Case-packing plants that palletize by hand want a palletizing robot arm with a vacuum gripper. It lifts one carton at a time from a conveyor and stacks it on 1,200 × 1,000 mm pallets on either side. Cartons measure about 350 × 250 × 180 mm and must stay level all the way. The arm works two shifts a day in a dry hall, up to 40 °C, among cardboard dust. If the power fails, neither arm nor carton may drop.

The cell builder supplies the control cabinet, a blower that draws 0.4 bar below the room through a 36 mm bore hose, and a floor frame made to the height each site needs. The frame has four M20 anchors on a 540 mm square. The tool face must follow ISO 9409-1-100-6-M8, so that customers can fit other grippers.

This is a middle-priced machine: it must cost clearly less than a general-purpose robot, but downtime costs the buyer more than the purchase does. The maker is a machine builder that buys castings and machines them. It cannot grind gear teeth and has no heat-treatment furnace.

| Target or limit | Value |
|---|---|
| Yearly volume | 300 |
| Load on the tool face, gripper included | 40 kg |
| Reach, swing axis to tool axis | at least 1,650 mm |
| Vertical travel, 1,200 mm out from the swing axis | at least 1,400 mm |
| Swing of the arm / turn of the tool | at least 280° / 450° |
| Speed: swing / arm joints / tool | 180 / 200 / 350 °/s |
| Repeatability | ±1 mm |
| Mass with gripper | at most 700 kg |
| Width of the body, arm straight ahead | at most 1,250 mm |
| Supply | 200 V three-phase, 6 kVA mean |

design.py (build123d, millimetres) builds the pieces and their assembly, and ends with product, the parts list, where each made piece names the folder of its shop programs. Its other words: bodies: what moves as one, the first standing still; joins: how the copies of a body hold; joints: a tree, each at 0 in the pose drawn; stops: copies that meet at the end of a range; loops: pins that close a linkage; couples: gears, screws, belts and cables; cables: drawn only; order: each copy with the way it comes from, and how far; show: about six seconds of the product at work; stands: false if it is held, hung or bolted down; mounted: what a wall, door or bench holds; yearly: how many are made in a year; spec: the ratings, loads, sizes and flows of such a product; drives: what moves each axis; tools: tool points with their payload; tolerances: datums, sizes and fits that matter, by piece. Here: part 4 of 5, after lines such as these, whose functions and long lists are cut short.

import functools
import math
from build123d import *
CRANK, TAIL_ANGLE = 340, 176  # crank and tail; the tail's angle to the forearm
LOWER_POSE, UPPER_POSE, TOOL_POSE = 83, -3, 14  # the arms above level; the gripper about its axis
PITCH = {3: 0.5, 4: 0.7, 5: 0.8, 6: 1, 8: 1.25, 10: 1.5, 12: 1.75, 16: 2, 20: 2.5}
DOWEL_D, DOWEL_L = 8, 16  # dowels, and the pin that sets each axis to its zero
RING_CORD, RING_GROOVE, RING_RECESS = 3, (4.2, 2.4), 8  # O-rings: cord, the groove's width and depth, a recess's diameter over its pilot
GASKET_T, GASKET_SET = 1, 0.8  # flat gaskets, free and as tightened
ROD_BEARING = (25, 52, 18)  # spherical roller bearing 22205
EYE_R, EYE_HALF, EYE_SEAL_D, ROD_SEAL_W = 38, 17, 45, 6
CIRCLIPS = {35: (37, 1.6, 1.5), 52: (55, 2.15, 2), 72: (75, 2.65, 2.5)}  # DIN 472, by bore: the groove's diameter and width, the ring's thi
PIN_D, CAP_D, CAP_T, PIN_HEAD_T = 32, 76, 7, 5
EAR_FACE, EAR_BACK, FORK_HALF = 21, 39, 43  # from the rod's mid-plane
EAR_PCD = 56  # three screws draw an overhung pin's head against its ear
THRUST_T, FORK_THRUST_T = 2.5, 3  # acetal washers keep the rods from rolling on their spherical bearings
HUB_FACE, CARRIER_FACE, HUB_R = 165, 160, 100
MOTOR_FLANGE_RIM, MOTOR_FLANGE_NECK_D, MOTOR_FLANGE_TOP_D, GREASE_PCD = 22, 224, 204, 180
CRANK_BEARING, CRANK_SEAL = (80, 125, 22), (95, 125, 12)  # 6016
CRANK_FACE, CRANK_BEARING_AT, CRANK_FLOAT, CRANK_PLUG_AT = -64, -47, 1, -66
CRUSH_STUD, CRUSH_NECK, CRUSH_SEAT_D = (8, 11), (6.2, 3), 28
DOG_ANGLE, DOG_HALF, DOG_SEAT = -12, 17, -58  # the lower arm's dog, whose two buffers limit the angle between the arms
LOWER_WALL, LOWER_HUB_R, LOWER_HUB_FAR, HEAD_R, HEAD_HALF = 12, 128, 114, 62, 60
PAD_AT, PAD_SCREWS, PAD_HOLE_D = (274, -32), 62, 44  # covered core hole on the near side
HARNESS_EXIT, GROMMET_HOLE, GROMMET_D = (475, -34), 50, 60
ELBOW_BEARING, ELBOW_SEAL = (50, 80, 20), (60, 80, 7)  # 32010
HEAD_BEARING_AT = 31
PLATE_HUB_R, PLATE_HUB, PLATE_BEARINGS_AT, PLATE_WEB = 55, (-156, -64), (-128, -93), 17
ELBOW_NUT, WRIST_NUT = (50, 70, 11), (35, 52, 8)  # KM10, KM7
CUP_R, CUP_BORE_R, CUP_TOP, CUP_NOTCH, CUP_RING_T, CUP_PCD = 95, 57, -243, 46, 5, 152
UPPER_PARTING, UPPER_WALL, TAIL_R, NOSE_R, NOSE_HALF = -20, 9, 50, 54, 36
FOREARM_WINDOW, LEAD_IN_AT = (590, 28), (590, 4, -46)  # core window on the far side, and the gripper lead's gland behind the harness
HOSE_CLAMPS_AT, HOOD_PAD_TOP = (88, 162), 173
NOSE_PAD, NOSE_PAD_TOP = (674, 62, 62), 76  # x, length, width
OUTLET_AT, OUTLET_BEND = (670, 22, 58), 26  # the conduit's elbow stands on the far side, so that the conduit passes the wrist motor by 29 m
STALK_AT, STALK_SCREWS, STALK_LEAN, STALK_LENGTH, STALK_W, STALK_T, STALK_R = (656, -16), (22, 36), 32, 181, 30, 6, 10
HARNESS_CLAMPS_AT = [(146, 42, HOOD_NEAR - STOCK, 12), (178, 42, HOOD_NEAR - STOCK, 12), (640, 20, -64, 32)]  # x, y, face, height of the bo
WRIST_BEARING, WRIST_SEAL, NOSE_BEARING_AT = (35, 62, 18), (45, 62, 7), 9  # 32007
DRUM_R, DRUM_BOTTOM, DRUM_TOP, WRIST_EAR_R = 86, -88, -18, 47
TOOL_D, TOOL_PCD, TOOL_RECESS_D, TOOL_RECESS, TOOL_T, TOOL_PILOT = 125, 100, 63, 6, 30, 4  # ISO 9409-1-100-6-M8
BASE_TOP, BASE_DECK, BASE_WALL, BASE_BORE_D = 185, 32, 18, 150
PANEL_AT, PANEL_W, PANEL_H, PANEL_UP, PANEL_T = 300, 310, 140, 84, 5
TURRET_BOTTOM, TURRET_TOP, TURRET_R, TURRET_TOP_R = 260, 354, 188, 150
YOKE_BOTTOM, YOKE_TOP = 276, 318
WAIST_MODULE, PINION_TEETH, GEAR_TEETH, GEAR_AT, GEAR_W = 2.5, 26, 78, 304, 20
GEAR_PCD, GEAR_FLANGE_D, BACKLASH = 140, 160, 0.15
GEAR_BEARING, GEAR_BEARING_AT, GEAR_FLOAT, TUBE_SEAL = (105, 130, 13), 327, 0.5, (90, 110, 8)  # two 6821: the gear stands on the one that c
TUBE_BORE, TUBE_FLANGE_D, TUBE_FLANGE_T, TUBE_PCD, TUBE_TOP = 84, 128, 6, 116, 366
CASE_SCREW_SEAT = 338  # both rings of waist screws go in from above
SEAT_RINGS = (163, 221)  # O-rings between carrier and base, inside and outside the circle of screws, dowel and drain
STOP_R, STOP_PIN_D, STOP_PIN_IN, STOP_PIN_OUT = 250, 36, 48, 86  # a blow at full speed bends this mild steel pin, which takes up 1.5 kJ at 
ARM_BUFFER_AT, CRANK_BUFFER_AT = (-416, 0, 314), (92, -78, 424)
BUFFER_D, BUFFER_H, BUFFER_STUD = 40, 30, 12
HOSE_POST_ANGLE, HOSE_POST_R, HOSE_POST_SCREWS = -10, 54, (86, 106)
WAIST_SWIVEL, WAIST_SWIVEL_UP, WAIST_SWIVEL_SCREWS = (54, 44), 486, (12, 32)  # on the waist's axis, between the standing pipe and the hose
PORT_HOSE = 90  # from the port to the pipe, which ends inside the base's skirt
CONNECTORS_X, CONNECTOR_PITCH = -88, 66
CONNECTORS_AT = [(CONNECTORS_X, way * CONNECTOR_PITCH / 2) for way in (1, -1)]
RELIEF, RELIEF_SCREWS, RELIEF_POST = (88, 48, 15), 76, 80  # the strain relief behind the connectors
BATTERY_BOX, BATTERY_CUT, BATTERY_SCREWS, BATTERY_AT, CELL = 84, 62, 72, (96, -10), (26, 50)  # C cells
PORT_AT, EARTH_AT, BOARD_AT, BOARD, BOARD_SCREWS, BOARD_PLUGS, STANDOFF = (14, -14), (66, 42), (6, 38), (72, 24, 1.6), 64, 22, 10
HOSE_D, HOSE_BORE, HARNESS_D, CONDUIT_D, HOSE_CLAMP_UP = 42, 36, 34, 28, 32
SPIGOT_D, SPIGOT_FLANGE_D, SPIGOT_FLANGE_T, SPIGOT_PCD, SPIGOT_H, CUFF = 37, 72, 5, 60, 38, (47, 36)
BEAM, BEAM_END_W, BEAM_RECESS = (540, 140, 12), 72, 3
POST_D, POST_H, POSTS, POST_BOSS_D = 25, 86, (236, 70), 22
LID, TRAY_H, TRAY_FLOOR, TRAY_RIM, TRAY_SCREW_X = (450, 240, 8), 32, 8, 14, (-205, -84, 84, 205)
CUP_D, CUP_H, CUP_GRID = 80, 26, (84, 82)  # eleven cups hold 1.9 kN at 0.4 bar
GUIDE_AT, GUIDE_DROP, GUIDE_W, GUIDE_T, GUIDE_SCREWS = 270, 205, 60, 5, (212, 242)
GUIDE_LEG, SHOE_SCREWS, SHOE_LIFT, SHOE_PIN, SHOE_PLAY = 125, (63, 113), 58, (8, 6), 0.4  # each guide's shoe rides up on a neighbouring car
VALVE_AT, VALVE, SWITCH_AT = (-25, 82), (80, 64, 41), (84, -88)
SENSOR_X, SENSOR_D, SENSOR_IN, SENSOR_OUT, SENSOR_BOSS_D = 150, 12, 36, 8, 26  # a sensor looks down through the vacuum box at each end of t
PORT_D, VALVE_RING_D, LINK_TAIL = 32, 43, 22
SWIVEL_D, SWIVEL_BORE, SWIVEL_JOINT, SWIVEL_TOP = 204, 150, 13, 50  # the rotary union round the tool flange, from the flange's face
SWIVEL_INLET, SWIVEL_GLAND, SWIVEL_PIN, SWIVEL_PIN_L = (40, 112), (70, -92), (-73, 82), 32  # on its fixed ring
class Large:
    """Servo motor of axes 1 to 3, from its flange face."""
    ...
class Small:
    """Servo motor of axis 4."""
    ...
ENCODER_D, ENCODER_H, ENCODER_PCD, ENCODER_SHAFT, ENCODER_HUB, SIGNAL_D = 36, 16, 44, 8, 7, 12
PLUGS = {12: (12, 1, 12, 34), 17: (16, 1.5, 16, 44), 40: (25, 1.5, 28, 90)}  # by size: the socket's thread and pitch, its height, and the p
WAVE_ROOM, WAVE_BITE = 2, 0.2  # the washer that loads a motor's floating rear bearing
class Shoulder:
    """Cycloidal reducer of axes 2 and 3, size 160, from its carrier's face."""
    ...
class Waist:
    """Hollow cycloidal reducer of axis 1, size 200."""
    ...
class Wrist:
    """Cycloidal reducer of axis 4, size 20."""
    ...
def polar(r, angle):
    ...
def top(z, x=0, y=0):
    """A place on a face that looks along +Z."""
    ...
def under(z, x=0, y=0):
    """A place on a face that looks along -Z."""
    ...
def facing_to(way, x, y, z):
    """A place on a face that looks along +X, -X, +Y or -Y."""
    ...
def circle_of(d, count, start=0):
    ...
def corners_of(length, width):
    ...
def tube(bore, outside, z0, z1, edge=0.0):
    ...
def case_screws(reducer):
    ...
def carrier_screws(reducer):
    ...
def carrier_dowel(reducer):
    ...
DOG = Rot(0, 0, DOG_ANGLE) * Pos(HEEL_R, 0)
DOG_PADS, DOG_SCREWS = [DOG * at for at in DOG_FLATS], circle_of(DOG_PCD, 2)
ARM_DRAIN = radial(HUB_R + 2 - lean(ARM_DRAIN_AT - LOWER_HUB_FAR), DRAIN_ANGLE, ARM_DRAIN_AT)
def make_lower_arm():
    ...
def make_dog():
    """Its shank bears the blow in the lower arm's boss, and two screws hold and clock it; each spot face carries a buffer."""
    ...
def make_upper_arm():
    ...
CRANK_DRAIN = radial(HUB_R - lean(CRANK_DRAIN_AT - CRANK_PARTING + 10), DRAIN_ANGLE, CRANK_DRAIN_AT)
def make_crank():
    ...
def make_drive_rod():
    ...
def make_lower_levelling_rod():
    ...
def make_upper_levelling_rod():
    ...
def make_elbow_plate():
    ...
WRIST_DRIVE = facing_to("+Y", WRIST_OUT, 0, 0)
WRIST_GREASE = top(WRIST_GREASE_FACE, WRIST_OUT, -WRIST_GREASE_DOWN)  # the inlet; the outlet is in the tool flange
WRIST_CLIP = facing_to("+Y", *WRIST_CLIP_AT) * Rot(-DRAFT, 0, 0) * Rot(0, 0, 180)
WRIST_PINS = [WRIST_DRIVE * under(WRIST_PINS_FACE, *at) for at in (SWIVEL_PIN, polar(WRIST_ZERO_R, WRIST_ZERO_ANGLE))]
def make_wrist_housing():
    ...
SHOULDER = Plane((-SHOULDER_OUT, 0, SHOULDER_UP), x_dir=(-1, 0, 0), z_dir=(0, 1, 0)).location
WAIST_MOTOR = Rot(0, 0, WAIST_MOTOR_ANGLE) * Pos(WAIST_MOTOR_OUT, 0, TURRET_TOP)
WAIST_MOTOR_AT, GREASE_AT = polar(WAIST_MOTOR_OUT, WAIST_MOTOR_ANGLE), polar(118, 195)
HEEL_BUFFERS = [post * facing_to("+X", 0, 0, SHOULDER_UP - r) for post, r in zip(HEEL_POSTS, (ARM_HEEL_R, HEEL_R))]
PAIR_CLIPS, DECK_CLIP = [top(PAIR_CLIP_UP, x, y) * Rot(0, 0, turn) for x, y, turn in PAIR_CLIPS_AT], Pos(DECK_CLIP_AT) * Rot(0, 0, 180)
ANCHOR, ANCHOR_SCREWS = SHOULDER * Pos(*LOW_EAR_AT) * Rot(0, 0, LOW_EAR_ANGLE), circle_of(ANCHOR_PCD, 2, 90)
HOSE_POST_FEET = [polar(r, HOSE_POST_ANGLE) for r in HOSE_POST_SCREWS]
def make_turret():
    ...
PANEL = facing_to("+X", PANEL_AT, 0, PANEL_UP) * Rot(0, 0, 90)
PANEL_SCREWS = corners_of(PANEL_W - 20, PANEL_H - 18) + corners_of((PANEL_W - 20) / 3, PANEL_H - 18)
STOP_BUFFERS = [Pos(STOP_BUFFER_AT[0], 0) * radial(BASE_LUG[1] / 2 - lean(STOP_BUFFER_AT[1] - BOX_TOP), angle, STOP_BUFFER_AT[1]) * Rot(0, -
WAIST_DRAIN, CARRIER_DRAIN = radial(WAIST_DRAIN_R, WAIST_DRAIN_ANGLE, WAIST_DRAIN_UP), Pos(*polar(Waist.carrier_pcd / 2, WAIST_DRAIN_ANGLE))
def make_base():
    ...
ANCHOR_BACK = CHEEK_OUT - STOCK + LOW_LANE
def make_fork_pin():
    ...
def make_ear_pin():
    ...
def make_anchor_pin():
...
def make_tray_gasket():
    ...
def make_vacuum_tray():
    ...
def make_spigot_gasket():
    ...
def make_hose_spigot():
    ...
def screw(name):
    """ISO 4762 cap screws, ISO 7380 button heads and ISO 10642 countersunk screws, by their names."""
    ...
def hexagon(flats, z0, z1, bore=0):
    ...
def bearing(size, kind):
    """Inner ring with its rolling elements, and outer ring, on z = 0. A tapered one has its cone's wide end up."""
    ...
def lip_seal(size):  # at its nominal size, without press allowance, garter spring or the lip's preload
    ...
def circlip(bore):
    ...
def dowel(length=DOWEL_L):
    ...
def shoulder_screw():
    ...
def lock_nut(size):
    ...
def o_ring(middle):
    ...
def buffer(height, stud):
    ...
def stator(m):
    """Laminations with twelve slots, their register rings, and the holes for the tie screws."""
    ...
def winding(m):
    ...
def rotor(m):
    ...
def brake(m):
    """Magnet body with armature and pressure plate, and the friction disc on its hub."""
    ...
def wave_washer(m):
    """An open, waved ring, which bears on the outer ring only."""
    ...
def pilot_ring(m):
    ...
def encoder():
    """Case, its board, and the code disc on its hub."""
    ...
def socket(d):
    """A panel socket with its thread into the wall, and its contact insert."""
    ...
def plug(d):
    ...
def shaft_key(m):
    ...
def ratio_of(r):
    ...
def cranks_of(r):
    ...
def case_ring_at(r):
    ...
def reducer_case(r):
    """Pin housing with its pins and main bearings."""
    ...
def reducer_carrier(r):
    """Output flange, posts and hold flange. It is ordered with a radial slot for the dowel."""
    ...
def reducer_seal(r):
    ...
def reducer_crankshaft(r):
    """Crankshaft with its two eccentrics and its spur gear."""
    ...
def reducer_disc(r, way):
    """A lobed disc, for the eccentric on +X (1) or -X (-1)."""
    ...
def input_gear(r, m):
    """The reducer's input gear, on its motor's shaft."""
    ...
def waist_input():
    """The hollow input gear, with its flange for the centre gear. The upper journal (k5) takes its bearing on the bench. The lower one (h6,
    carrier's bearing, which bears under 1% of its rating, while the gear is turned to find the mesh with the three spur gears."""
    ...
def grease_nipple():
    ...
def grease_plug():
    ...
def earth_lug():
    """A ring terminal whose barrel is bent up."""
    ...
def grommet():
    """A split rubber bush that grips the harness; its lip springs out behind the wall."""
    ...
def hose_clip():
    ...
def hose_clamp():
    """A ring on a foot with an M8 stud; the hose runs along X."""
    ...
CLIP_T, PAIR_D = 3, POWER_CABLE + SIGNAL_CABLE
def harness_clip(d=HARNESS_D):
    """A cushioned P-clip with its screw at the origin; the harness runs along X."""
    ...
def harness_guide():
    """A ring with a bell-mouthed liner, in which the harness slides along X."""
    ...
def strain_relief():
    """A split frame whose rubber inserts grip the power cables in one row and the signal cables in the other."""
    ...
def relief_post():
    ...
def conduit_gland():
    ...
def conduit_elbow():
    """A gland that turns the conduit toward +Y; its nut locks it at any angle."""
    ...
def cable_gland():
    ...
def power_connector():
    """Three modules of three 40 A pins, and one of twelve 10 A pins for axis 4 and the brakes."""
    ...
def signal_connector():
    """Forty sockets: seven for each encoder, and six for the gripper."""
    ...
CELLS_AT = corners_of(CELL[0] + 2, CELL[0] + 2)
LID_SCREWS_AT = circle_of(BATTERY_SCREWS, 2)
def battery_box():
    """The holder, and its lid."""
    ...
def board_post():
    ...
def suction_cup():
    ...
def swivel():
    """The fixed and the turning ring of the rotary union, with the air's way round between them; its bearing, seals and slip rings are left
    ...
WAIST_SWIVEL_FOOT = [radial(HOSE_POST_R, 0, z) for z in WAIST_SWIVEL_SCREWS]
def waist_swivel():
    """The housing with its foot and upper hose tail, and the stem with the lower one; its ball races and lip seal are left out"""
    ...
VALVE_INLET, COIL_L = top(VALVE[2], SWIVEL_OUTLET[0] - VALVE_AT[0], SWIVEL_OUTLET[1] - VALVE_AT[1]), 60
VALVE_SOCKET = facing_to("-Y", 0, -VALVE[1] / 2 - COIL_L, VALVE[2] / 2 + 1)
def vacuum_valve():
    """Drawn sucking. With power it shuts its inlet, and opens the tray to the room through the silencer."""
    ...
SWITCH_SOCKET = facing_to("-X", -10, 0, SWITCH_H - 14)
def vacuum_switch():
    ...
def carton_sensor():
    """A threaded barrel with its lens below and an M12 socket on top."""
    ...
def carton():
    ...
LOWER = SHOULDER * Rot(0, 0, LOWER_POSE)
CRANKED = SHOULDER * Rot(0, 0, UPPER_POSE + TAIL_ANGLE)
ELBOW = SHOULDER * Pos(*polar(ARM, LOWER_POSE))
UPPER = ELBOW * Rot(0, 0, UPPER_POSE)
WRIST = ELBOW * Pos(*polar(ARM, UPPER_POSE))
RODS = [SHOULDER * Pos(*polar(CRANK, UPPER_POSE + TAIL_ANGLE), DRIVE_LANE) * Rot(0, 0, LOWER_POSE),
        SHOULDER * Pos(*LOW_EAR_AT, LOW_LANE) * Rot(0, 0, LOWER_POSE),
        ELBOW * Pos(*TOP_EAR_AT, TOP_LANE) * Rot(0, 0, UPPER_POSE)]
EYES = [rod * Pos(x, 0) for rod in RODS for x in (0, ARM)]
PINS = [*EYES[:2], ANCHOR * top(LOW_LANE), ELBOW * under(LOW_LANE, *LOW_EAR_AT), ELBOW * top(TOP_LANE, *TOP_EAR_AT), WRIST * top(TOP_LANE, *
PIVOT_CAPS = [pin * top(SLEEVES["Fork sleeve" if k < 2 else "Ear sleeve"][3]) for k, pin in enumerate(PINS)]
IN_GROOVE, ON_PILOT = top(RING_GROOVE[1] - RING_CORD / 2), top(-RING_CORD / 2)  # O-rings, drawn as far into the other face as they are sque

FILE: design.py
class Gearing:
    """Where the parts of a reducer stand when its carrier is turned so far in its case."""

    def __init__(self, size, case, turn):
        swing = -size.pins * turn
        self.size, self.case, self.carrier, self.input = size, case, case * Rot(0, 0, turn), case * Rot(0, 0, ratio_of(size) * turn)
        self.cranks = [self.carrier * at * Rot(0, 0, swing) for at in cranks_of(size)]
        self.discs = [self.carrier * Pos(*polar(way * size.throw, swing)) for way in (1, -1)]
        self.case_ring, self.carrier_ring = case * top(case_ring_at(size)), case * IN_GROOVE


AXIS_1 = Gearing(Waist, top(BASE_TOP), 0)
AXIS_2 = Gearing(Shoulder, SHOULDER * top(CARRIER_FACE), LOWER_POSE)
AXIS_3 = Gearing(Shoulder, SHOULDER * under(-CARRIER_FACE), -UPPER_POSE - TAIL_ANGLE)
AXIS_4 = Gearing(Wrist, WRIST * WRIST_DRIVE * top(DRUM_BOTTOM - Wrist.top), TOOL_POSE)
SHOULDERS = [AXIS_2, AXIS_3]
MOTOR_FLANGES = [axis.case * top(Shoulder.top) for axis in SHOULDERS]
MOTORS = [WAIST_MOTOR * Rot(0, 0, -90), *(axis.case * top(Shoulder.motor_at) * Rot(0, 0, turn) for axis, turn in zip(SHOULDERS, (180, 90)))]
ROTORS = [WAIST_MOTOR * Rot(0, 0, 180 / PINION_TEETH), *(axis.input * top(Shoulder.motor_at) for axis in SHOULDERS)]
WRIST_MOTOR, WRIST_ROTOR = AXIS_4.case * top(Wrist.motor_at), AXIS_4.input * top(Wrist.motor_at)
GREASE_INLETS = [top(TURRET_TOP, *GREASE_AT), *(flange * top(MOTOR_FLANGE_H, GREASE_PCD / 2) for flange in MOTOR_FLANGES), WRIST * WRIST_GREASE]
CARRIER_BEARING = AXIS_1.carrier * top(Waist.carrier_h - GEAR_BEARING[2])

CRUSH_BUFFERS = [Pos(ARM_BUFFER_AT), *HEEL_BUFFERS, *(LOWER * at for at in DOG_PADS)]
POST_ROOT = Rot(0, 0, HOSE_POST_ANGLE) * top(TURRET_TOP, HOSE_POST_END) * Rot(0, 0, 180)
WAIST_SWIVEL_PLACE = Rot(0, 0, HOSE_POST_ANGLE) * top(WAIST_SWIVEL_UP)
ELBOW_BEARINGS = [UPPER * under(PLATE_BEARINGS_AT[0]), UPPER * top(PLATE_BEARINGS_AT[1]), UPPER * under(-HEAD_BEARING_AT), UPPER * top(HEAD_BEARING_AT)]
ELBOW_SEALS = [UPPER * top(PLATE_HUB[0]), UPPER * under(PLATE_HUB[1]), UPPER * top(-HEAD_HALF), UPPER * under(HEAD_HALF)]
WRIST_BEARINGS = [WRIST * under(-NOSE_BEARING_AT), WRIST * top(NOSE_BEARING_AT)]
ARM_COVER, CUP_RING = LOWER * under(-HEAD_HALF, *PAD_AT), UPPER * under(CUP_TOP)
STALK_ROOT = UPPER * facing_to("+Y", STALK_AT[0] + STALK_FOOT, NOSE_PAD_TOP, STALK_AT[1]) * Rot(0, 0, 180)
STALK_TAB = STALK_ROOT * Pos(STALK_FOOT, 0) * bend_of(STALK["angles"][0], STALK_T, STALK_R) * Pos(STALK["legs"][1], 0) * bend_of(STALK["angles"][1], STALK_T, STALK_R) * Pos(STALK_TAB_HOLE, 0)
HOSE_CLAMPS = [*(UPPER * facing_to("+Y", x, HOOD_PAD_TOP, UPPER_PARTING) for x in HOSE_CLAMPS_AT), STALK_TAB * top(STALK_T) * Rot(0, 0, 180)]
*HOOD_CLIPS, HARNESS_GUIDE = [UPPER * under(z, x, y) for x, y, z, _ in HARNESS_CLAMPS_AT]
GROMMET, CLIPS = LOWER * under(-HEAD_HALF, *HARNESS_EXIT), [*HOOD_CLIPS, WRIST * WRIST_CLIP, DECK_CLIP]
LEAD_IN, OUTLET = UPPER * under(LEAD_IN_AT[2], *LEAD_IN_AT[:2]), UPPER * Pos(OUTLET_AT)

OUTSIDE = PANEL * top(PANEL_T)
BATTERY, BOARD_PLACE, EARTH = OUTSIDE * Pos(*BATTERY_AT), PANEL * under(-STANDOFF, *BOARD_AT), PANEL * under(0, *EARTH_AT)
TOOL = AXIS_4.carrier * top(TOOL_PILOT - TOOL_T)
BEAM_PLACE = TOOL * top(BEAM_RECESS - BEAM[2])
LID_TOP = BEAM_PLACE * top(-POST_H)
LID_PLACE = LID_TOP * top(-LID[2])
TRAY = LID_PLACE * top(-GASKET_SET - TRAY_H)
GUIDES = [BEAM_PLACE * Rot(0, 0, turn) * under(0, GUIDE_SCREWS[0] - 15) for turn in (0, 180)]
PORTS = [OUTSIDE * Pos(*PORT_AT), PANEL * under(0, *PORT_AT)]
SPIGOTS = [port * top(GASKET_SET) for port in PORTS]
CUFF_AT = SPIGOT_H - CUFF[1] + 10
SWIVEL, VALVE_PLACE, SWITCH = AXIS_4.case * top(TOOL_PILOT - TOOL_T), LID_TOP * Pos(*VALVE_AT), LID_TOP * Pos(*SWITCH_AT)
COUPLING = top(1 - CUFF[1] / 2)  # a cuff that joins two ends, from the first of them
PORT_HOSE_PLACE = SPIGOTS[1] * top(SPIGOT_H) * COUPLING
CUFFS = [top(PIPE_TOP) * COUPLING, SWIVEL * top(SWIVEL_TOP - SPIGOT_FLANGE_T + CUFF_AT, *SWIVEL_INLET), VALVE_PLACE * VALVE_INLET * top(LINK_TAIL) * COUPLING,
         WAIST_SWIVEL_PLACE * top(WAIST_SWIVEL[1] - SPIGOT_FLANGE_T + CUFF_AT)]
HOSE_CLIPS = [cuff * top(z) for cuff, length in zip((*CUFFS, PORT_HOSE_PLACE), (CUFF[1], 0, CUFF[1], 0, PORT_HOSE)) for z in ((1, length - 10) if length else (8,))]  # two where it joins two ends
SENSORS = [LID_TOP * at for at in SENSORS_AT]
GRIPPER_PLUGS, CONDUIT_END = [VALVE_PLACE * VALVE_SOCKET, SWITCH * SWITCH_SOCKET, *(at * top(SENSOR_OUT) for at in SENSORS)], SWIVEL * top(SWIVEL_TOP, *SWIVEL_GLAND)
SHOES = [guide * GUIDE_SIDE * top(-(SHOE_PIN[1] + GUIDE_T) / 2, SHOE_TOP) for guide in GUIDES]
GREASE_OUTLETS = [WAIST_DRAIN, LOWER * ARM_DRAIN, CRANKED * CRANK_DRAIN, TOOL * under(TOOL_RECESS)]
RELIEF_PLACE = PANEL * under(-RELIEF_POST, CONNECTORS_X)


def each(frames, places=(Pos(),), z=0.0, down=False):
    """Every place in every frame, on a face at z that looks up or down."""
    frames = frames if isinstance(frames, list) else [frames]
    return [frame * at * (under(z) if down else top(z)) for frame in frames for at in places]


def placed(shape, places):
    return [at * shape for at in places]


def encoder_at(m):
    return m.brake_at + m.brake_h


def wave_at(m):
    return m.web_at + m.rear[2] - WAVE_BITE


def seal_at(m):
    return m.front_at - 2


def input_end(r):
    return r.gear_at - 2 - r.motor_at


def case_ring(r):
    return o_ring(r.case_d - 2 * RING_GROOVE[1] + RING_CORD)


if __name__ == "__main__":
    rod_bearing, elbow_bearing, wrist_bearing = bearing(ROD_BEARING, "spherical"), bearing(ELBOW_BEARING, "tapered"), bearing(WRIST_BEARING, "tapered")
    crank_bearing, gear_bearing = bearing(CRANK_BEARING, "ball"), bearing(GEAR_BEARING, "ball")
    front, rear, small_front, small_rear = (bearing(size, "ball") for m in (Large, Small) for size in (m.front, m.rear))
    large_brake, small_brake, encoder_parts, battery_parts, swivel_parts = brake(Large), brake(Small), encoder(), battery_box(), swivel()
    waist_swivel_parts = waist_swivel()
    encoders = [*each(MOTORS, z=encoder_at(Large)), WRIST_MOTOR * top(encoder_at(Small))]
    signal_sockets = [*each(MOTORS, sockets(Large)[1:]), WRIST_MOTOR * sockets(Small)[1]]
    assembly = Compound(children=[
        make_base(),  # Base-1
        *placed(buffer(BUFFER_H, BUFFER_STUD), STOP_BUFFERS),  # Buffer
        LOWER * DOG * make_dog(),  # Dog-1
        *placed(screw("ISO10642 M6x20"), each(LOWER * DOG, DOG_SCREWS, DOG_SEAT - PIN_HEAD_T, True)),  # Dog screw, thread lock
        *placed(make_crush_buffer(), CRUSH_BUFFERS),  # Crush buffer
        Pos(CRANK_BUFFER_AT) * make_crank_crush_buffer(),  # Crank crush buffer-1
        PANEL * make_connector_plate(),  # Connector plate-1
        *placed(screw("ISO4762 M6x16"), each(OUTSIDE, PANEL_SCREWS)),  # Plate screw
        OUTSIDE * Pos(*CONNECTORS_AT[0]) * power_connector(),  # Harness connector-1
        OUTSIDE * Pos(*CONNECTORS_AT[1]) * signal_connector(),  # Signal connector-1
        *placed(screw("ISO4762 M4x8"), each(OUTSIDE, CONNECTOR_SCREWS_AT, 4)),  # Connector screw
        *placed(relief_post(), each(PANEL, RELIEF_POSTS, down=True)),  # Strain relief post
        RELIEF_PLACE * strain_relief(),  # Strain relief-1
        *placed(screw("ISO4762 M5x25"), each(PANEL, RELIEF_POSTS, -RELIEF_POST - RELIEF[2], True)),  # Strain relief screw
        OUTSIDE * top(1.6, *EARTH_AT) * screw("ISO4762 M6x16"),  # Earth screw-1
        OUTSIDE * Pos(*EARTH_AT) * tube(6.4, 12, 0, 1.6),  # Earth washer-1
        EARTH * earth_lug(),  # Earth lug-1
        EARTH * top(1) * hexagon(10, 0, 5.2, 6),  # Earth nut-1
        BATTERY * battery_parts[0],  # Battery holder-1
        *placed(screw("ISO4762 M4x12"), each(OUTSIDE, BATTERY_SCREWS_AT, 8)),  # Battery holder screw
        *placed(tube(0, CELL[0], 0, CELL[1], 0.8), each(BATTERY, CELLS_AT, 8 - CELL[1])),  # Cell
        BATTERY * battery_parts[1],  # Battery lid-1
        *placed(screw("ISO4762 M4x10"), each(BATTERY, LID_SCREWS_AT, 12)),  # Battery lid screw
        *placed(board_post(), each(PANEL, BOARD_POSTS, down=True)),  # Board post
        BOARD_PLACE * make_battery_board(),  # Battery board-1
        *placed(screw("ISO4762 M3x6"), each(PANEL, BOARD_POSTS, -STANDOFF - BOARD[2], True)),  # Board screw
        *placed(make_spigot_gasket(), PORTS),  # Spigot gasket
        *placed(make_hose_spigot(), SPIGOTS),  # Hose spigot
        *placed(screw("ISO4762 M5x25"), each(SPIGOTS[0], SPIGOT_SCREWS, SPIGOT_FLANGE_T)),  # Port screw
        *placed(hexagon(8, 0, 4.7, 5), each(SPIGOTS[1], SPIGOT_SCREWS, SPIGOT_FLANGE_T)),  # Port nut
        *placed(tube(HOSE_BORE, CUFF[0], 0, CUFF[1], 1), CUFFS),  # Hose cuff
        PORT_HOSE_PLACE * tube(HOSE_BORE, CUFF[0], 0, PORT_HOSE, 1),  # Port hose-1
        *placed(hose_clip(), HOSE_CLIPS),  # Hose clip
        make_vacuum_pipe(),  # Vacuum pipe-1
        WAIST_SWIVEL_PLACE * waist_swivel_parts[0],  # Waist swivel housing-1
        WAIST_SWIVEL_PLACE * waist_swivel_parts[1],  # Waist swivel stem-1
        *placed(screw("ISO4762 M6x16"), each(WAIST_SWIVEL_PLACE, WAIST_SWIVEL_FOOT, STALK_T)),  # Swivel screw, thread lock

        AXIS_1.case * reducer_case(Waist),  # Waist reducer case-1
        AXIS_1.case * reducer_seal(Waist),  # Waist reducer seal-1
        AXIS_1.carrier * reducer_carrier(Waist),  # Waist reducer carrier-1
        *placed(reducer_crankshaft(Waist), AXIS_1.cranks),  # Waist reducer crankshaft
        AXIS_1.discs[0] * reducer_disc(Waist, 1),  # Waist reducer first disc-1
        AXIS_1.discs[1] * reducer_disc(Waist, -1),  # Waist reducer second disc-1
        AXIS_1.input * waist_input(),  # Waist reducer input gear-1
        CARRIER_BEARING * gear_bearing[0],  # Waist reducer bearing inner ring-1
        CARRIER_BEARING * gear_bearing[1],  # Waist reducer bearing outer ring-1
        AXIS_1.case_ring * case_ring(Waist),  # Waist case O-ring-1
        AXIS_1.carrier_ring * o_ring(Waist.ring_d),  # Waist carrier O-ring-1
        AXIS_1.carrier_ring * o_ring(SEAT_RINGS[0]),  # Inner seat O-ring-1
        AXIS_1.carrier_ring * o_ring(SEAT_RINGS[1]),  # Outer seat O-ring-1
        *placed(screw("ISO4762 M12x100"), each(Pos(), case_screws(Waist), CASE_SCREW_SEAT)),  # Waist case screw
        *placed(screw("ISO4762 M12x100"), each(AXIS_1.carrier, carrier_screws(Waist), Waist.head_at)),  # Waist carrier screw
        *placed(dowel(), [axis.carrier * carrier_dowel(axis.size) * top(-DOWEL_L / 2) for axis in (AXIS_1, AXIS_2, AXIS_3, AXIS_4)]),  # Carrier dowel
        AXIS_1.carrier * make_cable_tube(),  # Cable tube-1
        AXIS_1.carrier * make_cable_liner(),  # Cable liner-1
        *placed(screw("ISO4762 M6x16"), each(AXIS_1.carrier, circle_of(TUBE_PCD, 4, 45), -TUBE_FLANGE_T, True)),  # Cable tube screw
        top(GEAR_AT) * make_centre_gear(),  # Centre gear-1
        *placed(screw("ISO4762 M6x20"), each(Pos(), circle_of(GEAR_PCD, 6), GEAR_AT + GEAR_W - 8)),  # Centre gear screw, thread lock
        top(GEAR_BEARING_AT) * gear_bearing[0],  # Gear bearing inner ring-1
        top(GEAR_BEARING_AT) * gear_bearing[1],  # Gear bearing outer ring-1
        under(TURRET_TOP) * lip_seal(TUBE_SEAL),  # Cable tube seal-1
        make_turret(),  # Turret-1
        top(TURRET_BOTTOM, -STOP_R) * make_stop_pin(),  # Stop pin-1
        top(YOKE_TOP, -STOP_R) * screw("ISO4762 M8x25"),  # Stop screw, thread lock-1
        POST_ROOT * make_hose_post(),  # Hose post-1
        *placed(screw("ISO4762 M6x16"), [top(TURRET_TOP + STALK_T, *at) for at in HOSE_POST_FEET]),  # Hose post screw, thread lock
        *placed(harness_clip(PAIR_D), PAIR_CLIPS),  # Cable clip
        *placed(grease_nipple(), GREASE_INLETS),  # Grease nipple
        *placed(grease_plug(), GREASE_OUTLETS),  # Grease plug
        ROTORS[0] * make_waist_pinion(),  # Waist pinion-1
        ROTORS[0] * under(PINION_AT) * make_pinion_washer(),  # Pinion washer-1
        ROTORS[0] * under(PINION_AT - CAP_T) * screw("ISO10642 M8x40"),  # Pinion screw, thread lock-1

        *placed(make_motor_front_shield(), MOTORS),  # Motor front shield
        *placed(pilot_ring(Large), each(MOTORS, [ON_PILOT])),  # Motor O-ring
        *placed(lip_seal(Large.seal), each(MOTORS, z=seal_at(Large), down=True)),  # Motor seal
        *placed(stator(Large), MOTORS),  # Motor stator
        *placed(winding(Large), MOTORS),  # Motor winding
        *placed(make_motor_rear_shield(), MOTORS),  # Motor rear shield
        *placed(screw("ISO4762 M6x120"), each(MOTORS, ties(Large), Large.rear_end - Large.tie_sunk)),  # Motor tie screw
        *placed(make_motor_shaft(), ROTORS),  # Motor shaft
        *placed(rotor(Large), ROTORS),  # Motor rotor
        *placed(shaft_key(Large), each(ROTORS, [key_at(Large)])),  # Motor key
        *placed(front[0], each(ROTORS, z=Large.front_at)),  # Motor front bearing inner ring
        *placed(front[1], each(MOTORS, z=Large.front_at)),  # Motor front bearing outer ring
        *placed(circlip(Large.front[1]), each(MOTORS, z=Large.front_at + Large.front[2])),  # Motor circlip
        *placed(rear[0], each(ROTORS, z=Large.web_at)),  # Motor rear bearing inner ring
        *placed(rear[1], each(MOTORS, z=Large.web_at)),  # Motor rear bearing outer ring
        *placed(wave_washer(Large), each(MOTORS, z=wave_at(Large))),  # Motor wave washer
        *placed(large_brake[0], each(MOTORS, z=Large.brake_at)),  # Motor brake
        *placed(large_brake[1], each(ROTORS, z=Large.brake_at)),  # Motor brake disc
        *placed(screw("ISO4762 M6x40"), each(MOTORS, brake_screws(Large), encoder_at(Large))),  # Motor brake screw
        *placed(encoder_parts[0], encoders),  # Encoder case
        *placed(encoder_parts[1], encoders),  # Encoder board
        *placed(encoder_parts[2], encoders),  # Encoder disc
        *placed(screw("ISO4762 M3x8"), each(encoders, z=ENCODER_HUB + 2)),  # Encoder hub screw, thread lock
        *placed(screw("ISO4762 M3x6"), each(encoders, circle_of(ENCODER_PCD, 2), 2)),  # Encoder screw
        *placed(make_motor_cap(), each(MOTORS, z=Large.rear_end)),  # Motor cap
        *placed(screw("ISO4762 M4x10"), each(MOTORS, cap_screws(Large), Large.rear_end + CAP_FOOT)),  # Motor cap screw
        *placed(socket(Large.power_d), each(MOTORS, sockets(Large)[:1])),  # Motor power socket
        *placed(plug(Large.power_d), each(MOTORS, sockets(Large)[:1])),  # Motor power plug
        *placed(socket(SIGNAL_D), signal_sockets),  # Encoder socket
        *placed(plug(SIGNAL_D), signal_sockets),  # Encoder plug
        *placed(screw("ISO4762 M10x30"), each(MOTORS, circle_of(Large.pcd, 4, 45), Large.plate)),  # Motor screw

        *placed(reducer_case(Shoulder), [axis.case for axis in SHOULDERS]),  # Shoulder reducer case
        *placed(reducer_seal(Shoulder), [axis.case for axis in SHOULDERS]),  # Shoulder reducer seal
        *placed(reducer_carrier(Shoulder), [axis.carrier for axis in SHOULDERS]),  # Shoulder reducer carrier
        *placed(reducer_crankshaft(Shoulder), AXIS_2.cranks + AXIS_3.cranks),  # Shoulder reducer crankshaft
        *placed(reducer_disc(Shoulder, 1), [axis.discs[0] for axis in SHOULDERS]),  # Shoulder reducer first disc
        *placed(reducer_disc(Shoulder, -1), [axis.discs[1] for axis in SHOULDERS]),  # Shoulder reducer second disc
        *placed(input_gear(Shoulder, Large), ROTORS[1:]),  # Shoulder reducer input gear
        *placed(screw("ISO4762 M8x40"), each(ROTORS[1:], z=input_end(Shoulder), down=True)),  # Shoulder input screw, thread lock
        *placed(case_ring(Shoulder), [axis.case_ring for axis in SHOULDERS]),  # Shoulder case O-ring
        *placed(o_ring(Shoulder.ring_d), [axis.carrier_ring for axis in SHOULDERS]),  # Shoulder carrier O-ring
        *placed(screw("ISO4762 M12x90"), each([axis.carrier for axis in SHOULDERS], carrier_screws(Shoulder), Shoulder.head_at)),  # Shoulder carrier screw
        *placed(make_motor_flange(), MOTOR_FLANGES),  # Motor flange
        *placed(screw("ISO4762 M12x65"), each(MOTOR_FLANGES, case_screws(Shoulder), MOTOR_FLANGE_RIM)),  # Shoulder case screw

        LOWER * make_lower_arm(),  # Lower arm-1
        ARM_COVER * make_arm_cover(),  # Arm cover-1
        *placed(screw("ISO4762 M8x16"), each(ARM_COVER, corners_of(PAD_SCREWS, PAD_SCREWS), 3)),  # Arm cover screw
        GROMMET * grommet(),  # Harness grommet-1
        CRANKED * make_crank(),  # Crank-1
        CRANKED * top(CRANK_PLUG_AT) * grease_plug(),  # Crank plug-1
        SHOULDER * top(CRANK_BEARING_AT) * crank_bearing[0],  # Crank bearing inner ring-1
        SHOULDER * top(CRANK_BEARING_AT) * crank_bearing[1],  # Crank bearing outer ring-1
        SHOULDER * top(-HEAD_HALF) * lip_seal(CRANK_SEAL),  # Crank seal-1

        RODS[0] * make_drive_rod(),  # Drive rod-1
        RODS[1] * make_lower_levelling_rod(),  # Lower levelling rod-1
        RODS[2] * make_upper_levelling_rod(),  # Upper levelling rod-1
        *placed(rod_bearing[0], each(EYES, z=-ROD_BEARING[2] / 2)),  # Rod bearing inner ring
        *placed(rod_bearing[1], each(EYES, z=-ROD_BEARING[2] / 2)),  # Rod bearing outer ring
        *placed(circlip(ROD_BEARING[1]), each(EYES, z=ROD_BEARING[2] / 2)),  # Circlip
        *placed(lip_seal((PIN_D, EYE_SEAL_D, ROD_SEAL_W)), each(EYES, z=-EYE_HALF)),  # Small rod seal
        *placed(lip_seal((PIN_D, ROD_BEARING[1], ROD_SEAL_W)), each(EYES, z=EYE_HALF, down=True)),  # Large rod seal
        *placed(make_fork_pin(), PINS[:2]),  # Fork pin
        PINS[2] * make_anchor_pin(),  # Anchor pin-1
        *placed(screw("ISO10642 M6x20"), each(PINS[2], ANCHOR_SCREWS, -ANCHOR_BACK - PIN_HEAD_T, True)),  # Anchor pin screw, thread lock
        *placed(make_ear_pin(), PINS[3:]),  # Ear pin
        *placed(screw("ISO10642 M6x20"), each(PINS[3:], circle_of(EAR_PCD, 3), -EAR_BACK - PIN_HEAD_T, True)),  # Ear pin screw, thread lock
        *placed(make_fork_sleeve(), PINS[:2]),  # Fork sleeve
        *placed(make_ear_sleeve(), PINS[2:]),  # Ear sleeve
        *placed(make_fork_thrust_washer(), each(PINS[:2], z=-(EAR_FACE + EYE_HALF + FORK_THRUST_T) / 2)),  # Fork thrust washer
        *placed(make_thrust_washer(), each(PIVOT_CAPS[2:], z=-THRUST_T)),  # Thrust washer
        *placed(make_pivot_cap(), PIVOT_CAPS),  # Pivot cap
        *placed(screw("ISO10642 M8x25"), each([*PIVOT_CAPS, UPPER * top(ELBOW_END), WRIST * top(WRIST_END)], z=CAP_T)),  # Cap screw, thread lock

        ELBOW * make_elbow_plate(),  # Elbow plate-1
        *placed(elbow_bearing[0], ELBOW_BEARINGS),  # Elbow bearing cone
        *placed(elbow_bearing[1], ELBOW_BEARINGS),  # Elbow bearing cup
        *placed(lip_seal(ELBOW_SEAL), ELBOW_SEALS),  # Elbow seal
        UPPER * make_elbow_shaft(),  # Elbow shaft-1
        UPPER * make_elbow_spacer(),  # Elbow spacer-1
        UPPER * make_elbow_sleeve(),  # Elbow sleeve-1
        UPPER * make_elbow_bush(),  # Elbow bush-1
        UPPER * make_elbow_setting_ring(),  # Elbow setting ring-1
        UPPER * make_plate_setting_ring(),  # Plate setting ring-1
        UPPER * top(SLEEVES["Elbow sleeve"][3]) * lock_nut(ELBOW_NUT),  # Elbow lock nut-1
        UPPER * top(ELBOW_END) * make_elbow_cap(),  # Elbow cap-1
        UPPER * make_upper_arm(),  # Upper arm-1
        CUP_RING * make_cup_ring(),  # Cup ring-1
        *placed(screw("ISO7380 M6x16"), each(CUP_RING, circle_of(CUP_PCD, 4, 45), CUP_RING_T)),  # Cup ring screw
        STALK_ROOT * make_hose_stalk(),  # Hose stalk-1
        *placed(screw("ISO4762 M6x16"), each(STALK_ROOT, [Pos(STALK_FOOT - x, 0) for x in STALK_SCREWS], STALK_T)),  # Stalk screw, thread lock
        *placed(hose_clamp(), HOSE_CLAMPS),  # Hose clamp
        STALK_TAB * under(0) * hexagon(13, 0, 6.8, 8),  # Hose clamp nut-1
        *placed(harness_clip(), CLIPS),  # Harness clip
        *placed(screw("ISO4762 M8x16"), each([*CLIPS, *PAIR_CLIPS, HARNESS_GUIDE], z=CLIP_T)),  # Clip screw
        HARNESS_GUIDE * harness_guide(),  # Harness guide-1
        LEAD_IN * cable_gland(),  # Cable gland-1
        OUTLET * conduit_elbow(),  # Conduit elbow gland-1
        CONDUIT_END * conduit_gland(),  # Conduit gland-1

        WRIST * make_wrist_housing(),  # Wrist housing-1
        *placed(wrist_bearing[0], WRIST_BEARINGS),  # Wrist bearing cone
        *placed(wrist_bearing[1], WRIST_BEARINGS),  # Wrist bearing cup
        *placed(lip_seal(WRIST_SEAL), [WRIST * top(-NOSE_HALF), WRIST * under(NOSE_HALF)]),  # Wrist seal
        WRIST * make_wrist_shaft(),  # Wrist shaft-1
        WRIST * make_wrist_sleeve(),  # Wrist sleeve-1
        WRIST * make_wrist_bush(),  # Wrist bush-1
        WRIST * make_wrist_setting_ring(),  # Wrist setting ring-1
        WRIST * top(SLEEVES["Wrist sleeve"][3]) * lock_nut(WRIST_NUT),  # Wrist lock nut-1
        WRIST * top(WRIST_END) * make_wrist_cap(),  # Wrist cap-1

        AXIS_4.case * reducer_case(Wrist),  # Wrist reducer case-1
        AXIS_4.case * reducer_seal(Wrist),  # Wrist reducer seal-1
        AXIS_4.carrier * reducer_carrier(Wrist),  # Wrist reducer carrier-1
        *placed(reducer_crankshaft(Wrist), AXIS_4.cranks),  # Wrist reducer crankshaft
        AXIS_4.discs[0] * reducer_disc(Wrist, 1),  # Wrist reducer first disc-1
        AXIS_4.discs[1] * reducer_disc(Wrist, -1),  # Wrist reducer second disc-1
        WRIST_ROTOR * input_gear(Wrist, Small),  # Wrist reducer input gear-1
        WRIST_ROTOR * under(input_end(Wrist)) * screw("ISO4762 M4x30"),  # Wrist input screw, thread lock-1
        AXIS_4.case_ring * case_ring(Wrist),  # Wrist case O-ring-1
        AXIS_4.carrier_ring * o_ring(Wrist.ring_d),  # Wrist carrier O-ring-1
        *placed(screw("ISO4762 M6x25"), each(AXIS_4.case, case_screws(Wrist), Wrist.seat, True)),  # Wrist case screw
        TOOL * make_tool_flange(),  # Tool flange-1
        *placed(screw("ISO4762 M8x25"), each(TOOL, carrier_screws(Wrist), TOOL_RECESS + TOOL_SUNK, True)),  # Wrist carrier screw, thread lock

        WRIST_MOTOR * make_wrist_motor_front_shield(),  # Wrist motor front shield-1
        WRIST_MOTOR * ON_PILOT * pilot_ring(Small),  # Wrist motor O-ring-1
        WRIST_MOTOR * under(seal_at(Small)) * lip_seal(Small.seal),  # Wrist motor seal-1
        WRIST_MOTOR * stator(Small),  # Wrist motor stator-1
        WRIST_MOTOR * winding(Small),  # Wrist motor winding-1
        WRIST_MOTOR * make_wrist_motor_rear_shield(),  # Wrist motor rear shield-1
        *placed(screw("ISO4762 M4x80"), each(WRIST_MOTOR, ties(Small), Small.rear_end - Small.tie_sunk)),  # Wrist motor tie screw
        WRIST_ROTOR * make_wrist_motor_shaft(),  # Wrist motor shaft-1
        WRIST_ROTOR * rotor(Small),  # Wrist motor rotor-1
        WRIST_ROTOR * key_at(Small) * shaft_key(Small),  # Wrist motor key-1
        WRIST_ROTOR * top(Small.front_at) * small_front[0],  # Wrist motor front bearing inner ring-1
        WRIST_MOTOR * top(Small.front_at) * small_front[1],  # Wrist motor front bearing outer ring-1
        WRIST_MOTOR * top(Small.front_at + Small.front[2]) * circlip(Small.front[1]),  # Wrist motor circlip-1
        WRIST_ROTOR * top(Small.web_at) * small_rear[0],  # Wrist motor rear bearing inner ring-1
        WRIST_MOTOR * top(Small.web_at) * small_rear[1],  # Wrist motor rear bearing outer ring-1
        WRIST_MOTOR * top(wave_at(Small)) * wave_washer(Small),  # Wrist motor wave washer-1
        WRIST_MOTOR * top(Small.brake_at) * small_brake[0],  # Wrist motor brake-1
        WRIST_ROTOR * top(Small.brake_at) * small_brake[1],  # Wrist motor brake disc-1
        *placed(screw("ISO4762 M3x25"), each(WRIST_MOTOR, brake_screws(Small), encoder_at(Small))),  # Wrist motor brake screw
        WRIST_MOTOR * top(Small.rear_end) * make_wrist_motor_cap(),  # Wrist motor cap-1
        *placed(screw("ISO4762 M3x8"), each(WRIST_MOTOR, cap_screws(Small), Small.rear_end + CAP_FOOT)),  # Wrist motor cap screw
        WRIST_MOTOR * sockets(Small)[0] * socket(Small.power_d),  # Wrist motor power socket-1
        WRIST_MOTOR * sockets(Small)[0] * plug(Small.power_d),  # Wrist motor power plug-1
        *placed(screw("ISO4762 M6x16"), each(WRIST_MOTOR, circle_of(Small.pcd, 4, 45), Small.plate)),  # Wrist motor screw

        SWIVEL * swivel_parts[0],  # Rotary union fixed ring-1
        TOOL * swivel_parts[1],  # Rotary union turning ring-1
        WRIST * WRIST_PINS[0] * top(2 - DOWEL_L) * dowel(SWIVEL_PIN_L),  # Union pin-1
        *placed(screw("ISO4762 M6x25"), each(BEAM_PLACE, SWIVEL_SCREWS, down=True)),  # Union screw
        TOOL * top(-7, TOOL_PCD / 2) * dowel(),  # Flange dowel-1
        BEAM_PLACE * make_gripper_beam(),  # Gripper beam-1
        *placed(screw("ISO4762 M8x20"), each(BEAM_PLACE, circle_of(TOOL_PCD, 6, 30), down=True)),  # Gripper screw
        *placed(make_side_guide(), GUIDES),  # Side guide
        *placed(screw("ISO4762 M8x16"), each(GUIDES, [Pos(x, 0) for _, x, _ in GUIDE["holes"]], GUIDE_T)),  # Guide screw, thread lock
        *placed(make_guide_shoe(), SHOES),  # Guide shoe
        *placed(shoulder_screw(), each(GUIDES, SHOE_PINS)),  # Shoe screw, thread lock
        *placed(make_gripper_post(), each(LID_TOP, POSTS_AT)),  # Gripper post
        *placed(screw("ISO4762 M8x25"), each(BEAM_PLACE, POSTS_AT, BEAM[2])),  # Post screw
        *placed(screw("ISO4762 M8x55"), each(TRAY, POSTS_AT, -1, True)),  # Vacuum box screw
        *placed(tube(8.7, 14, 0, 1), each(TRAY, POSTS_AT, down=True)),  # Bonded seal
        LID_PLACE * make_vacuum_lid(),  # Vacuum lid-1
        VALVE_PLACE * vacuum_valve(),  # Release valve-1
        VALVE_PLACE * IN_GROOVE * o_ring(VALVE_RING_D),  # Valve O-ring-1
        *placed(screw("ISO4762 M6x12"), each(LID_TOP, VALVE_SCREWS, 6)),  # Valve screw, thread sealant
        SWITCH * vacuum_switch(),  # Vacuum switch-1
        *placed(carton_sensor(), SENSORS),  # Carton sensor
        *placed(hexagon(17, 0, 4, SENSOR_D), SENSORS),  # Sensor nut
        *placed(plug(SIGNAL_D), GRIPPER_PLUGS),  # Gripper plug
        TRAY * top(TRAY_H) * make_tray_gasket(),  # Tray gasket-1
        TRAY * make_vacuum_tray(),  # Vacuum tray-1
        *placed(screw("ISO4762 M6x40"), each(TRAY, TRAY_SCREWS, down=True)),  # Tray screw
        *placed(suction_cup(), each(TRAY, CUPS_AT)),  # Suction cup
        TRAY * top(-CUP_H) * carton(),  # Carton-1
    ])


# ================================================================ the product: pieces
YELLOW, DARK, BLACK, RED = "#e3bb1c paint", "#2b2c2e paint", "black paint", "#c0281e plastic"
# Upper arm, wrist housing and lower levelling rod are solution-treated and aged to T6 before they are machined.
IRON, CAST_ALLOY, ALLOY, STEEL, SHAFT_STEEL = "ductile iron", "aluminium A356", "aluminium 6061-T6", "steel C45", "alloy steel 42CrMo4"


def xyz(place):
    return [round(v, 3) + 0 for v in place.position]


def way_of(place, sign=1):
    return [round(sign * v, 5) + 0 for v in place.z_axis.direction]


def made(material, finish, *names):
    return {name: {"folder": name.lower().replace(" ", "_"), "material": material, "finish": finish} for name in names}


def bought(what, grams, material="steel", finish=None, **more):
    return {"bought": what, "grams": grams, "material": material, "finish": finish or material, **more}


def standard(what, *names):
    return {name: {"bought": what} for name in names}


def male(d, length, pitch=None, start=0):
    return [{"male": True, "d": d, "pitch": pitch or PITCH[d], "from": [0, 0, start], "to": [0, 0, start - length]}]


def female(d, places, z0, z1, pitch=None):
    return [{"male": False, "d": d, "pitch": pitch or PITCH[d], "from": xyz(at * top(z0)), "to": xyz(at * top(z1))} for at in places]


def rings(name, what, grams, inner="inner ring", outer="outer ring"):
    return {f"{name} {inner}": bought(what, round(0.6 * grams)), f"{name} {outer}": bought(what, round(0.4 * grams))}


def seal(bore, outside, width, grams):
    return bought(f"radial lip seal {bore} x {outside} x {width} NBR", grams, "rubber NBR", "black rubber")


def ring(bore):
    return bought(f"O-ring {bore:g} x {RING_CORD} NBR", max(1, round(bore / 35)), "rubber NBR", "black rubber")


def retaining_ring(bore):
    return bought(f"internal circlip DIN 472 {bore} x {CIRCLIPS[bore][2]}", round(bore**2 / 320), "spring steel", "blackened steel", flexible=True)


def reducer_pieces(name, r, what, case, carrier, crankshaft, disc, gear, carrier_threads=(), gear_threads=(), case_threads=()):
    """Grams of each part; the unit comes whole."""
    what = f"{what}, ratio {ratio_of(r):.4g}"
    return {f"{name} reducer case": bought(what, case, finish="blackened steel", threads=list(case_threads)), f"{name} reducer seal": bought(what, round(r.carrier_d / 6), "rubber NBR", "black rubber"),
            f"{name} reducer carrier": bought(what, carrier, threads=list(carrier_threads)), f"{name} reducer crankshaft": bought(what, crankshaft),
            f"{name} reducer first disc": bought(what, disc), f"{name} reducer second disc": bought(what, disc), f"{name} reducer input gear": bought(what, gear, threads=list(gear_threads)),
            f"{name} case O-ring": ring(round(r.case_d - 2 * RING_GROOVE[1])), f"{name} carrier O-ring": ring(r.ring_d - RING_CORD)}


def motor_pieces(name, m, rating, brake_rating, bearings, grams):
    stack, coils, magnets, brake_case, brake_disc, front, rear = grams
    wound, stopping = f"frameless AC servo motor stator {m.side} x {m.stack} of insulated 0.35 electrical steel, {rating}", f"spring-applied holding brake {brake_rating}"
    return {**made(CAST_ALLOY, BLACK, f"{name} front shield"), **made("aluminium 6063-T6", BLACK, f"{name} rear shield"), **made(STEEL, "steel", f"{name} shaft"), **made("PC", RED, f"{name} cap"),
            f"{name} stator": bought(wound, stack, finish=BLACK), f"{name} winding": bought(wound, coils, "copper"),
            f"{name} rotor": bought(f"frameless AC servo motor rotor, 8 magnets, for stator {m.side} x {m.stack}", magnets),
            f"{name} brake": bought(stopping, brake_case, threads=female(3, circle_of(ENCODER_PCD, 2), m.brake_h, m.brake_h - 6)), f"{name} brake disc": bought(stopping, brake_disc),
            **rings(f"{name} front bearing", f"ball bearing {bearings[0]}-2RS C4", front), **rings(f"{name} rear bearing", f"ball bearing {bearings[1]}-2RS", rear),
            f"{name} wave washer": bought(f"wave washer for a {m.rear[1]} bore, {m.waves} waves, {m.wave_t} thick, 3.2 high when free", round(m.rear[1] ** 2 / 1800, 1), "spring steel", "blackened steel", flexible=True), f"{name} O-ring": ring(m.pilot - 2),
            f"{name} seal": seal(*m.seal, round(m.seal[1] / 5)), f"{name} key": bought("parallel key DIN 6885 A {} x {} x {}".format(*m.key), round(math.prod(m.key) / 140)),
            f"{name} power socket": bought(f"keyed circular socket M{m.power_d}, 6 poles, 250 V {m.amps} A", round(m.power_d**2 / 12), "brass", "nickel", threads=male(PLUGS[m.power_d][0], 8, PLUGS[m.power_d][1])),
            f"{name} circlip": retaining_ring(m.front[1]),
            f"{name} power plug": bought(f"keyed circular plug M{m.power_d}, 6 poles, 250 V {m.amps} A", round(m.power_d**2 / 10), "PA6", "black plastic"),
            **standard(f"ISO4762 M{m.tie}x{m.tie_l}", f"{name} tie screw"), **standard(f"ISO4762 M{m.brake_screw}x{m.brake_screw_l}", f"{name} brake screw")}


ENCODER = "absolute serial encoder, 17 bit, 5 V, battery-backed"
BATTERY_UNIT = "battery box for 4 C cells, 6 V"
WAIST_UNIT = "hollow cycloidal reducer, size 200C"
UNION = f"through-bore rotary union for vacuum, DN {PORT_D}, with a six-way slip ring 24 V 2 A"
HOSE_SWIVEL = f"ball-bearing swivel joint for vacuum, DN {PORT_D}, foot-mounted"
PIECES = {
    **made("cast iron", DARK, "Base"),
    **made(IRON, YELLOW, "Turret", "Motor flange", "Lower arm", "Crank", "Drive rod", "Elbow plate"),
    **made(CAST_ALLOY, YELLOW, "Upper arm", "Wrist housing", "Lower levelling rod", "Upper levelling rod"),
    **made(SHAFT_STEEL, "blackened steel", "Fork pin", "Ear pin", "Anchor pin", "Elbow shaft", "Wrist shaft"),
    **made(STEEL, "blackened steel", "Fork sleeve", "Ear sleeve", "Elbow spacer", "Elbow sleeve", "Wrist sleeve", "Pivot cap", "Pinion washer", "Elbow cap", "Wrist cap",
           "Cable tube", "Tool flange", "Dog", "Elbow bush", "Wrist bush", "Elbow setting ring", "Plate setting ring", "Wrist setting ring"),
    # Both gears are hobbed last, from quenched and tempered bar, so that no quench spoils their flanks (grade 7; 630 MPa at the motor's peak, where they bear 720 for good)
    **made(SHAFT_STEEL, "blackened steel", "Waist pinion", "Centre gear"),
    **{name: {**piece, "threads": male(CRUSH_STUD[0], CRUSH_STUD[1] - CRUSH_NECK[1], start=-CRUSH_NECK[1])}
       for name, piece in made("aluminium 1050-H14", "aluminium", "Crush buffer", "Crank crush buffer").items()},
    **made("stainless steel 304", "steel", "Vacuum pipe"),
    **made("mild steel S235", YELLOW, "Arm cover", "Cup ring"),
    **made("mild steel S235", BLACK, "Connector plate"),
    **made("structural steel S355", BLACK, "Hose stalk", "Hose post"),
    **made("structural steel S355", "blackened steel", "Stop pin"),
    **made("acetal (POM)", "black plastic", "Thrust washer", "Fork thrust washer", "Cable liner"),
    **made("mild steel S235", "zinc steel", "Side guide", "Guide shoe"),
    **made(ALLOY, "aluminium", "Gripper beam", "Gripper post", "Vacuum lid", "Hose spigot"),
    **made(CAST_ALLOY, "#45484a paint", "Vacuum tray"),
    **made("rubber NBR", "black rubber", "Tray gasket", "Spigot gasket"),
    **made("FR4", "green", "Battery board"),
    **motor_pieces("Motor", Large, "200 V 4.5 kW, 15 Nm rated, 40 Nm peak, 3500 rpm", "90 V DC 30 W, 20 Nm", ("6207", "6205"), (8200, 3600, 2600, 1350, 330, 290, 130)),
    **motor_pieces("Wrist motor", Small, "200 V 0.65 kW, 2 Nm rated, 5 Nm peak, 3400 rpm", "90 V DC 10 W, 2 Nm", ("6003", "6001"), (1300, 420, 300, 300, 60, 40, 22)),
    **rings("Waist reducer bearing", f"{WAIST_UNIT}, ratio {ratio_of(Waist):.4g}", 330),
    **reducer_pieces("Waist", Waist, WAIST_UNIT, 15500, 18500, 780, 3000, 1700,
                     female(6, circle_of(TUBE_PCD, 4, 45), 0, 14), female(6, circle_of(GEAR_PCD, 6), GEAR_AT - BASE_TOP, GEAR_AT - BASE_TOP - 11),
                     female(12, case_screws(Waist), Waist.top, Waist.seat)),
    **reducer_pieces("Shoulder", Shoulder, "cycloidal reducer, size 160E", 10500, 10800, 820, 1500, 330),
    **reducer_pieces("Wrist", Wrist, "cycloidal reducer, size 20E", 1800, 1800, 100, 280, 45, female(8, carrier_screws(Wrist), 0, 18)),
    "Encoder case": bought(ENCODER, 20, "aluminium", "black paint"), "Encoder board": bought(ENCODER, 5, "FR4", "green plastic"), "Encoder disc": bought(ENCODER, 10),
    "Encoder socket": bought("keyed circular socket M12, 8 poles", 12, "brass", "nickel", threads=male(SIGNAL_D, 8, 1)),
    "Encoder plug": bought("keyed circular plug M12, 8 poles", 8, "PA6", "black plastic"),
    **rings("Rod bearing", "spherical roller bearing 22205", 180), **rings("Crank bearing", "ball bearing 6016-2RS C4", 850), **rings("Gear bearing", "ball bearing 6821", 330),
    **rings("Elbow bearing", "tapered roller bearing 32010", 370, "cone", "cup"), **rings("Wrist bearing", "tapered roller bearing 32007", 220, "cone", "cup"),
    "Small rod seal": seal(PIN_D, EYE_SEAL_D, ROD_SEAL_W, 7), "Large rod seal": seal(PIN_D, ROD_BEARING[1], ROD_SEAL_W, 10), "Elbow seal": seal(*ELBOW_SEAL, 22),
    "Wrist seal": seal(*WRIST_SEAL, 14), "Crank seal": seal(*CRANK_SEAL, 60), "Cable tube seal": seal(*TUBE_SEAL, 35),
    "Circlip": retaining_ring(ROD_BEARING[1]),
    "Elbow lock nut": bought("lock nut KM10, M50 x 1.5, set with thread lock", 140, threads=female(ELBOW_NUT[0], [Pos()], 0, ELBOW_NUT[2], 1.5)),
    "Wrist lock nut": bought("lock nut KM7, M35 x 1.5, set with thread lock", 65, threads=female(WRIST_NUT[0], [Pos()], 0, WRIST_NUT[2], 1.5)),
    "Buffer": bought("polyurethane buffer 40 x 30 on an M10 stud", 60, "TPU", "black rubber", threads=male(10, BUFFER_STUD)),
    "Grease nipple": bought("grease nipple DIN 71412 M10 x 1", 8, finish="zinc steel", threads=male(10, 7, 1)),
    **dict.fromkeys(["Grease plug", "Crank plug"], bought("taper plug DIN 906 M10 x 1", 4, finish="zinc steel", threads=male(10, 8, 1, -1))),
    "Hose clamp": bought("hose holder 42 on an M8 stud", 55, "PA6", "black plastic", threads=male(8, 14)),
    "Harness clip": bought("cushioned P-clip 34", 35, finish="zinc steel"),
    "Harness guide": bought("sliding conduit holder 34 with a bell-mouthed PA6 liner", 45, finish="zinc steel"),
    "Cable clip": bought("cushioned P-clip 20", 22, finish="zinc steel"),
    "Strain relief": bought("split cable clamp frame with nine rubber inserts", 60, "PA6-GF30", "black plastic"),
    "Strain relief post": bought("hexagon spacer M5 x 80, male and female", 52, finish="zinc steel", threads=male(5, PANEL_T) + female(5, [Pos()], RELIEF_POST, RELIEF_POST - 13)),
    "Shoe screw, thread lock": bought("shoulder screw 8 x 6 with an M6 thread", 9, finish="blackened steel", threads=male(6, 8)),
    "Rotary union fixed ring": bought(UNION, 750, "aluminium", "grey paint", threads=female(16, [Pos(*SWIVEL_GLAND)], SWIVEL_TOP, SWIVEL_TOP - 13, 1.5)),
    "Rotary union turning ring": bought(UNION, 1150, "aluminium", "grey paint", threads=female(6, SWIVEL_SCREWS, BEAM_RECESS, BEAM_RECESS + 16)),
    "Waist swivel housing": bought(HOSE_SWIVEL, 330, "aluminium", threads=female(6, WAIST_SWIVEL_FOOT, 0, -13)), "Waist swivel stem": bought(HOSE_SWIVEL, 260, "stainless steel 304", "steel"),
    "Gripper plug": bought("keyed circular plug M12, 4 poles", 8, "PA6", "black plastic"),
    "Harness grommet": bought(f"split cable grommet {HARNESS_D}, for a {GROMMET_HOLE} hole", 45, "rubber NBR", "black rubber"),
    "Cable gland": bought("cable gland M16 x 1.5", 7, "PA6", "black plastic", threads=male(16, 8, 1.5)),
    "Conduit gland": bought("conduit gland M16 x 1.5", 15, "PA6", "black plastic", threads=male(16, 10, 1.5)),
    "Conduit elbow gland": bought("90 degree conduit gland M16 x 1.5, lockable at any angle", 25, "PA6", "black plastic", threads=male(16, 10, 1.5)),
    "Hose cuff": bought("hose cuff 36", 30, "rubber NBR", "black rubber"), "Port hose": bought(f"vacuum hose 36 x 47, {PORT_HOSE} long", 75, "rubber NBR", "black rubber"),
    "Hose clip": bought("worm-drive hose clip DIN 3017 32-50", 20, "stainless steel 304", "steel"),
    "Earth lug": bought("ring terminal M6 for 4 mm2, bent", 3, "copper", "tin"),
    "Harness connector": bought("modular bulkhead connector, size 16B, coding A: 9 pins 400 V 40 A, 12 pins 250 V 10 A, and earth", 240, "aluminium", "grey paint"),
    "Signal connector": bought("screened bulkhead connector, size 16B, coding B: 40 gold-plated sockets, 24 V 10 A", 220, "aluminium", "grey paint"),
    "Battery holder": bought(BATTERY_UNIT, 120, "PA6", "black plastic", threads=female(4, LID_SCREWS_AT, 8, 0)), "Battery lid": bought("lid of the battery box", 22, "PA6", "black plastic"),
    "Cell": bought("alkaline C cell, 1.5 V", 68, finish="zinc steel"),
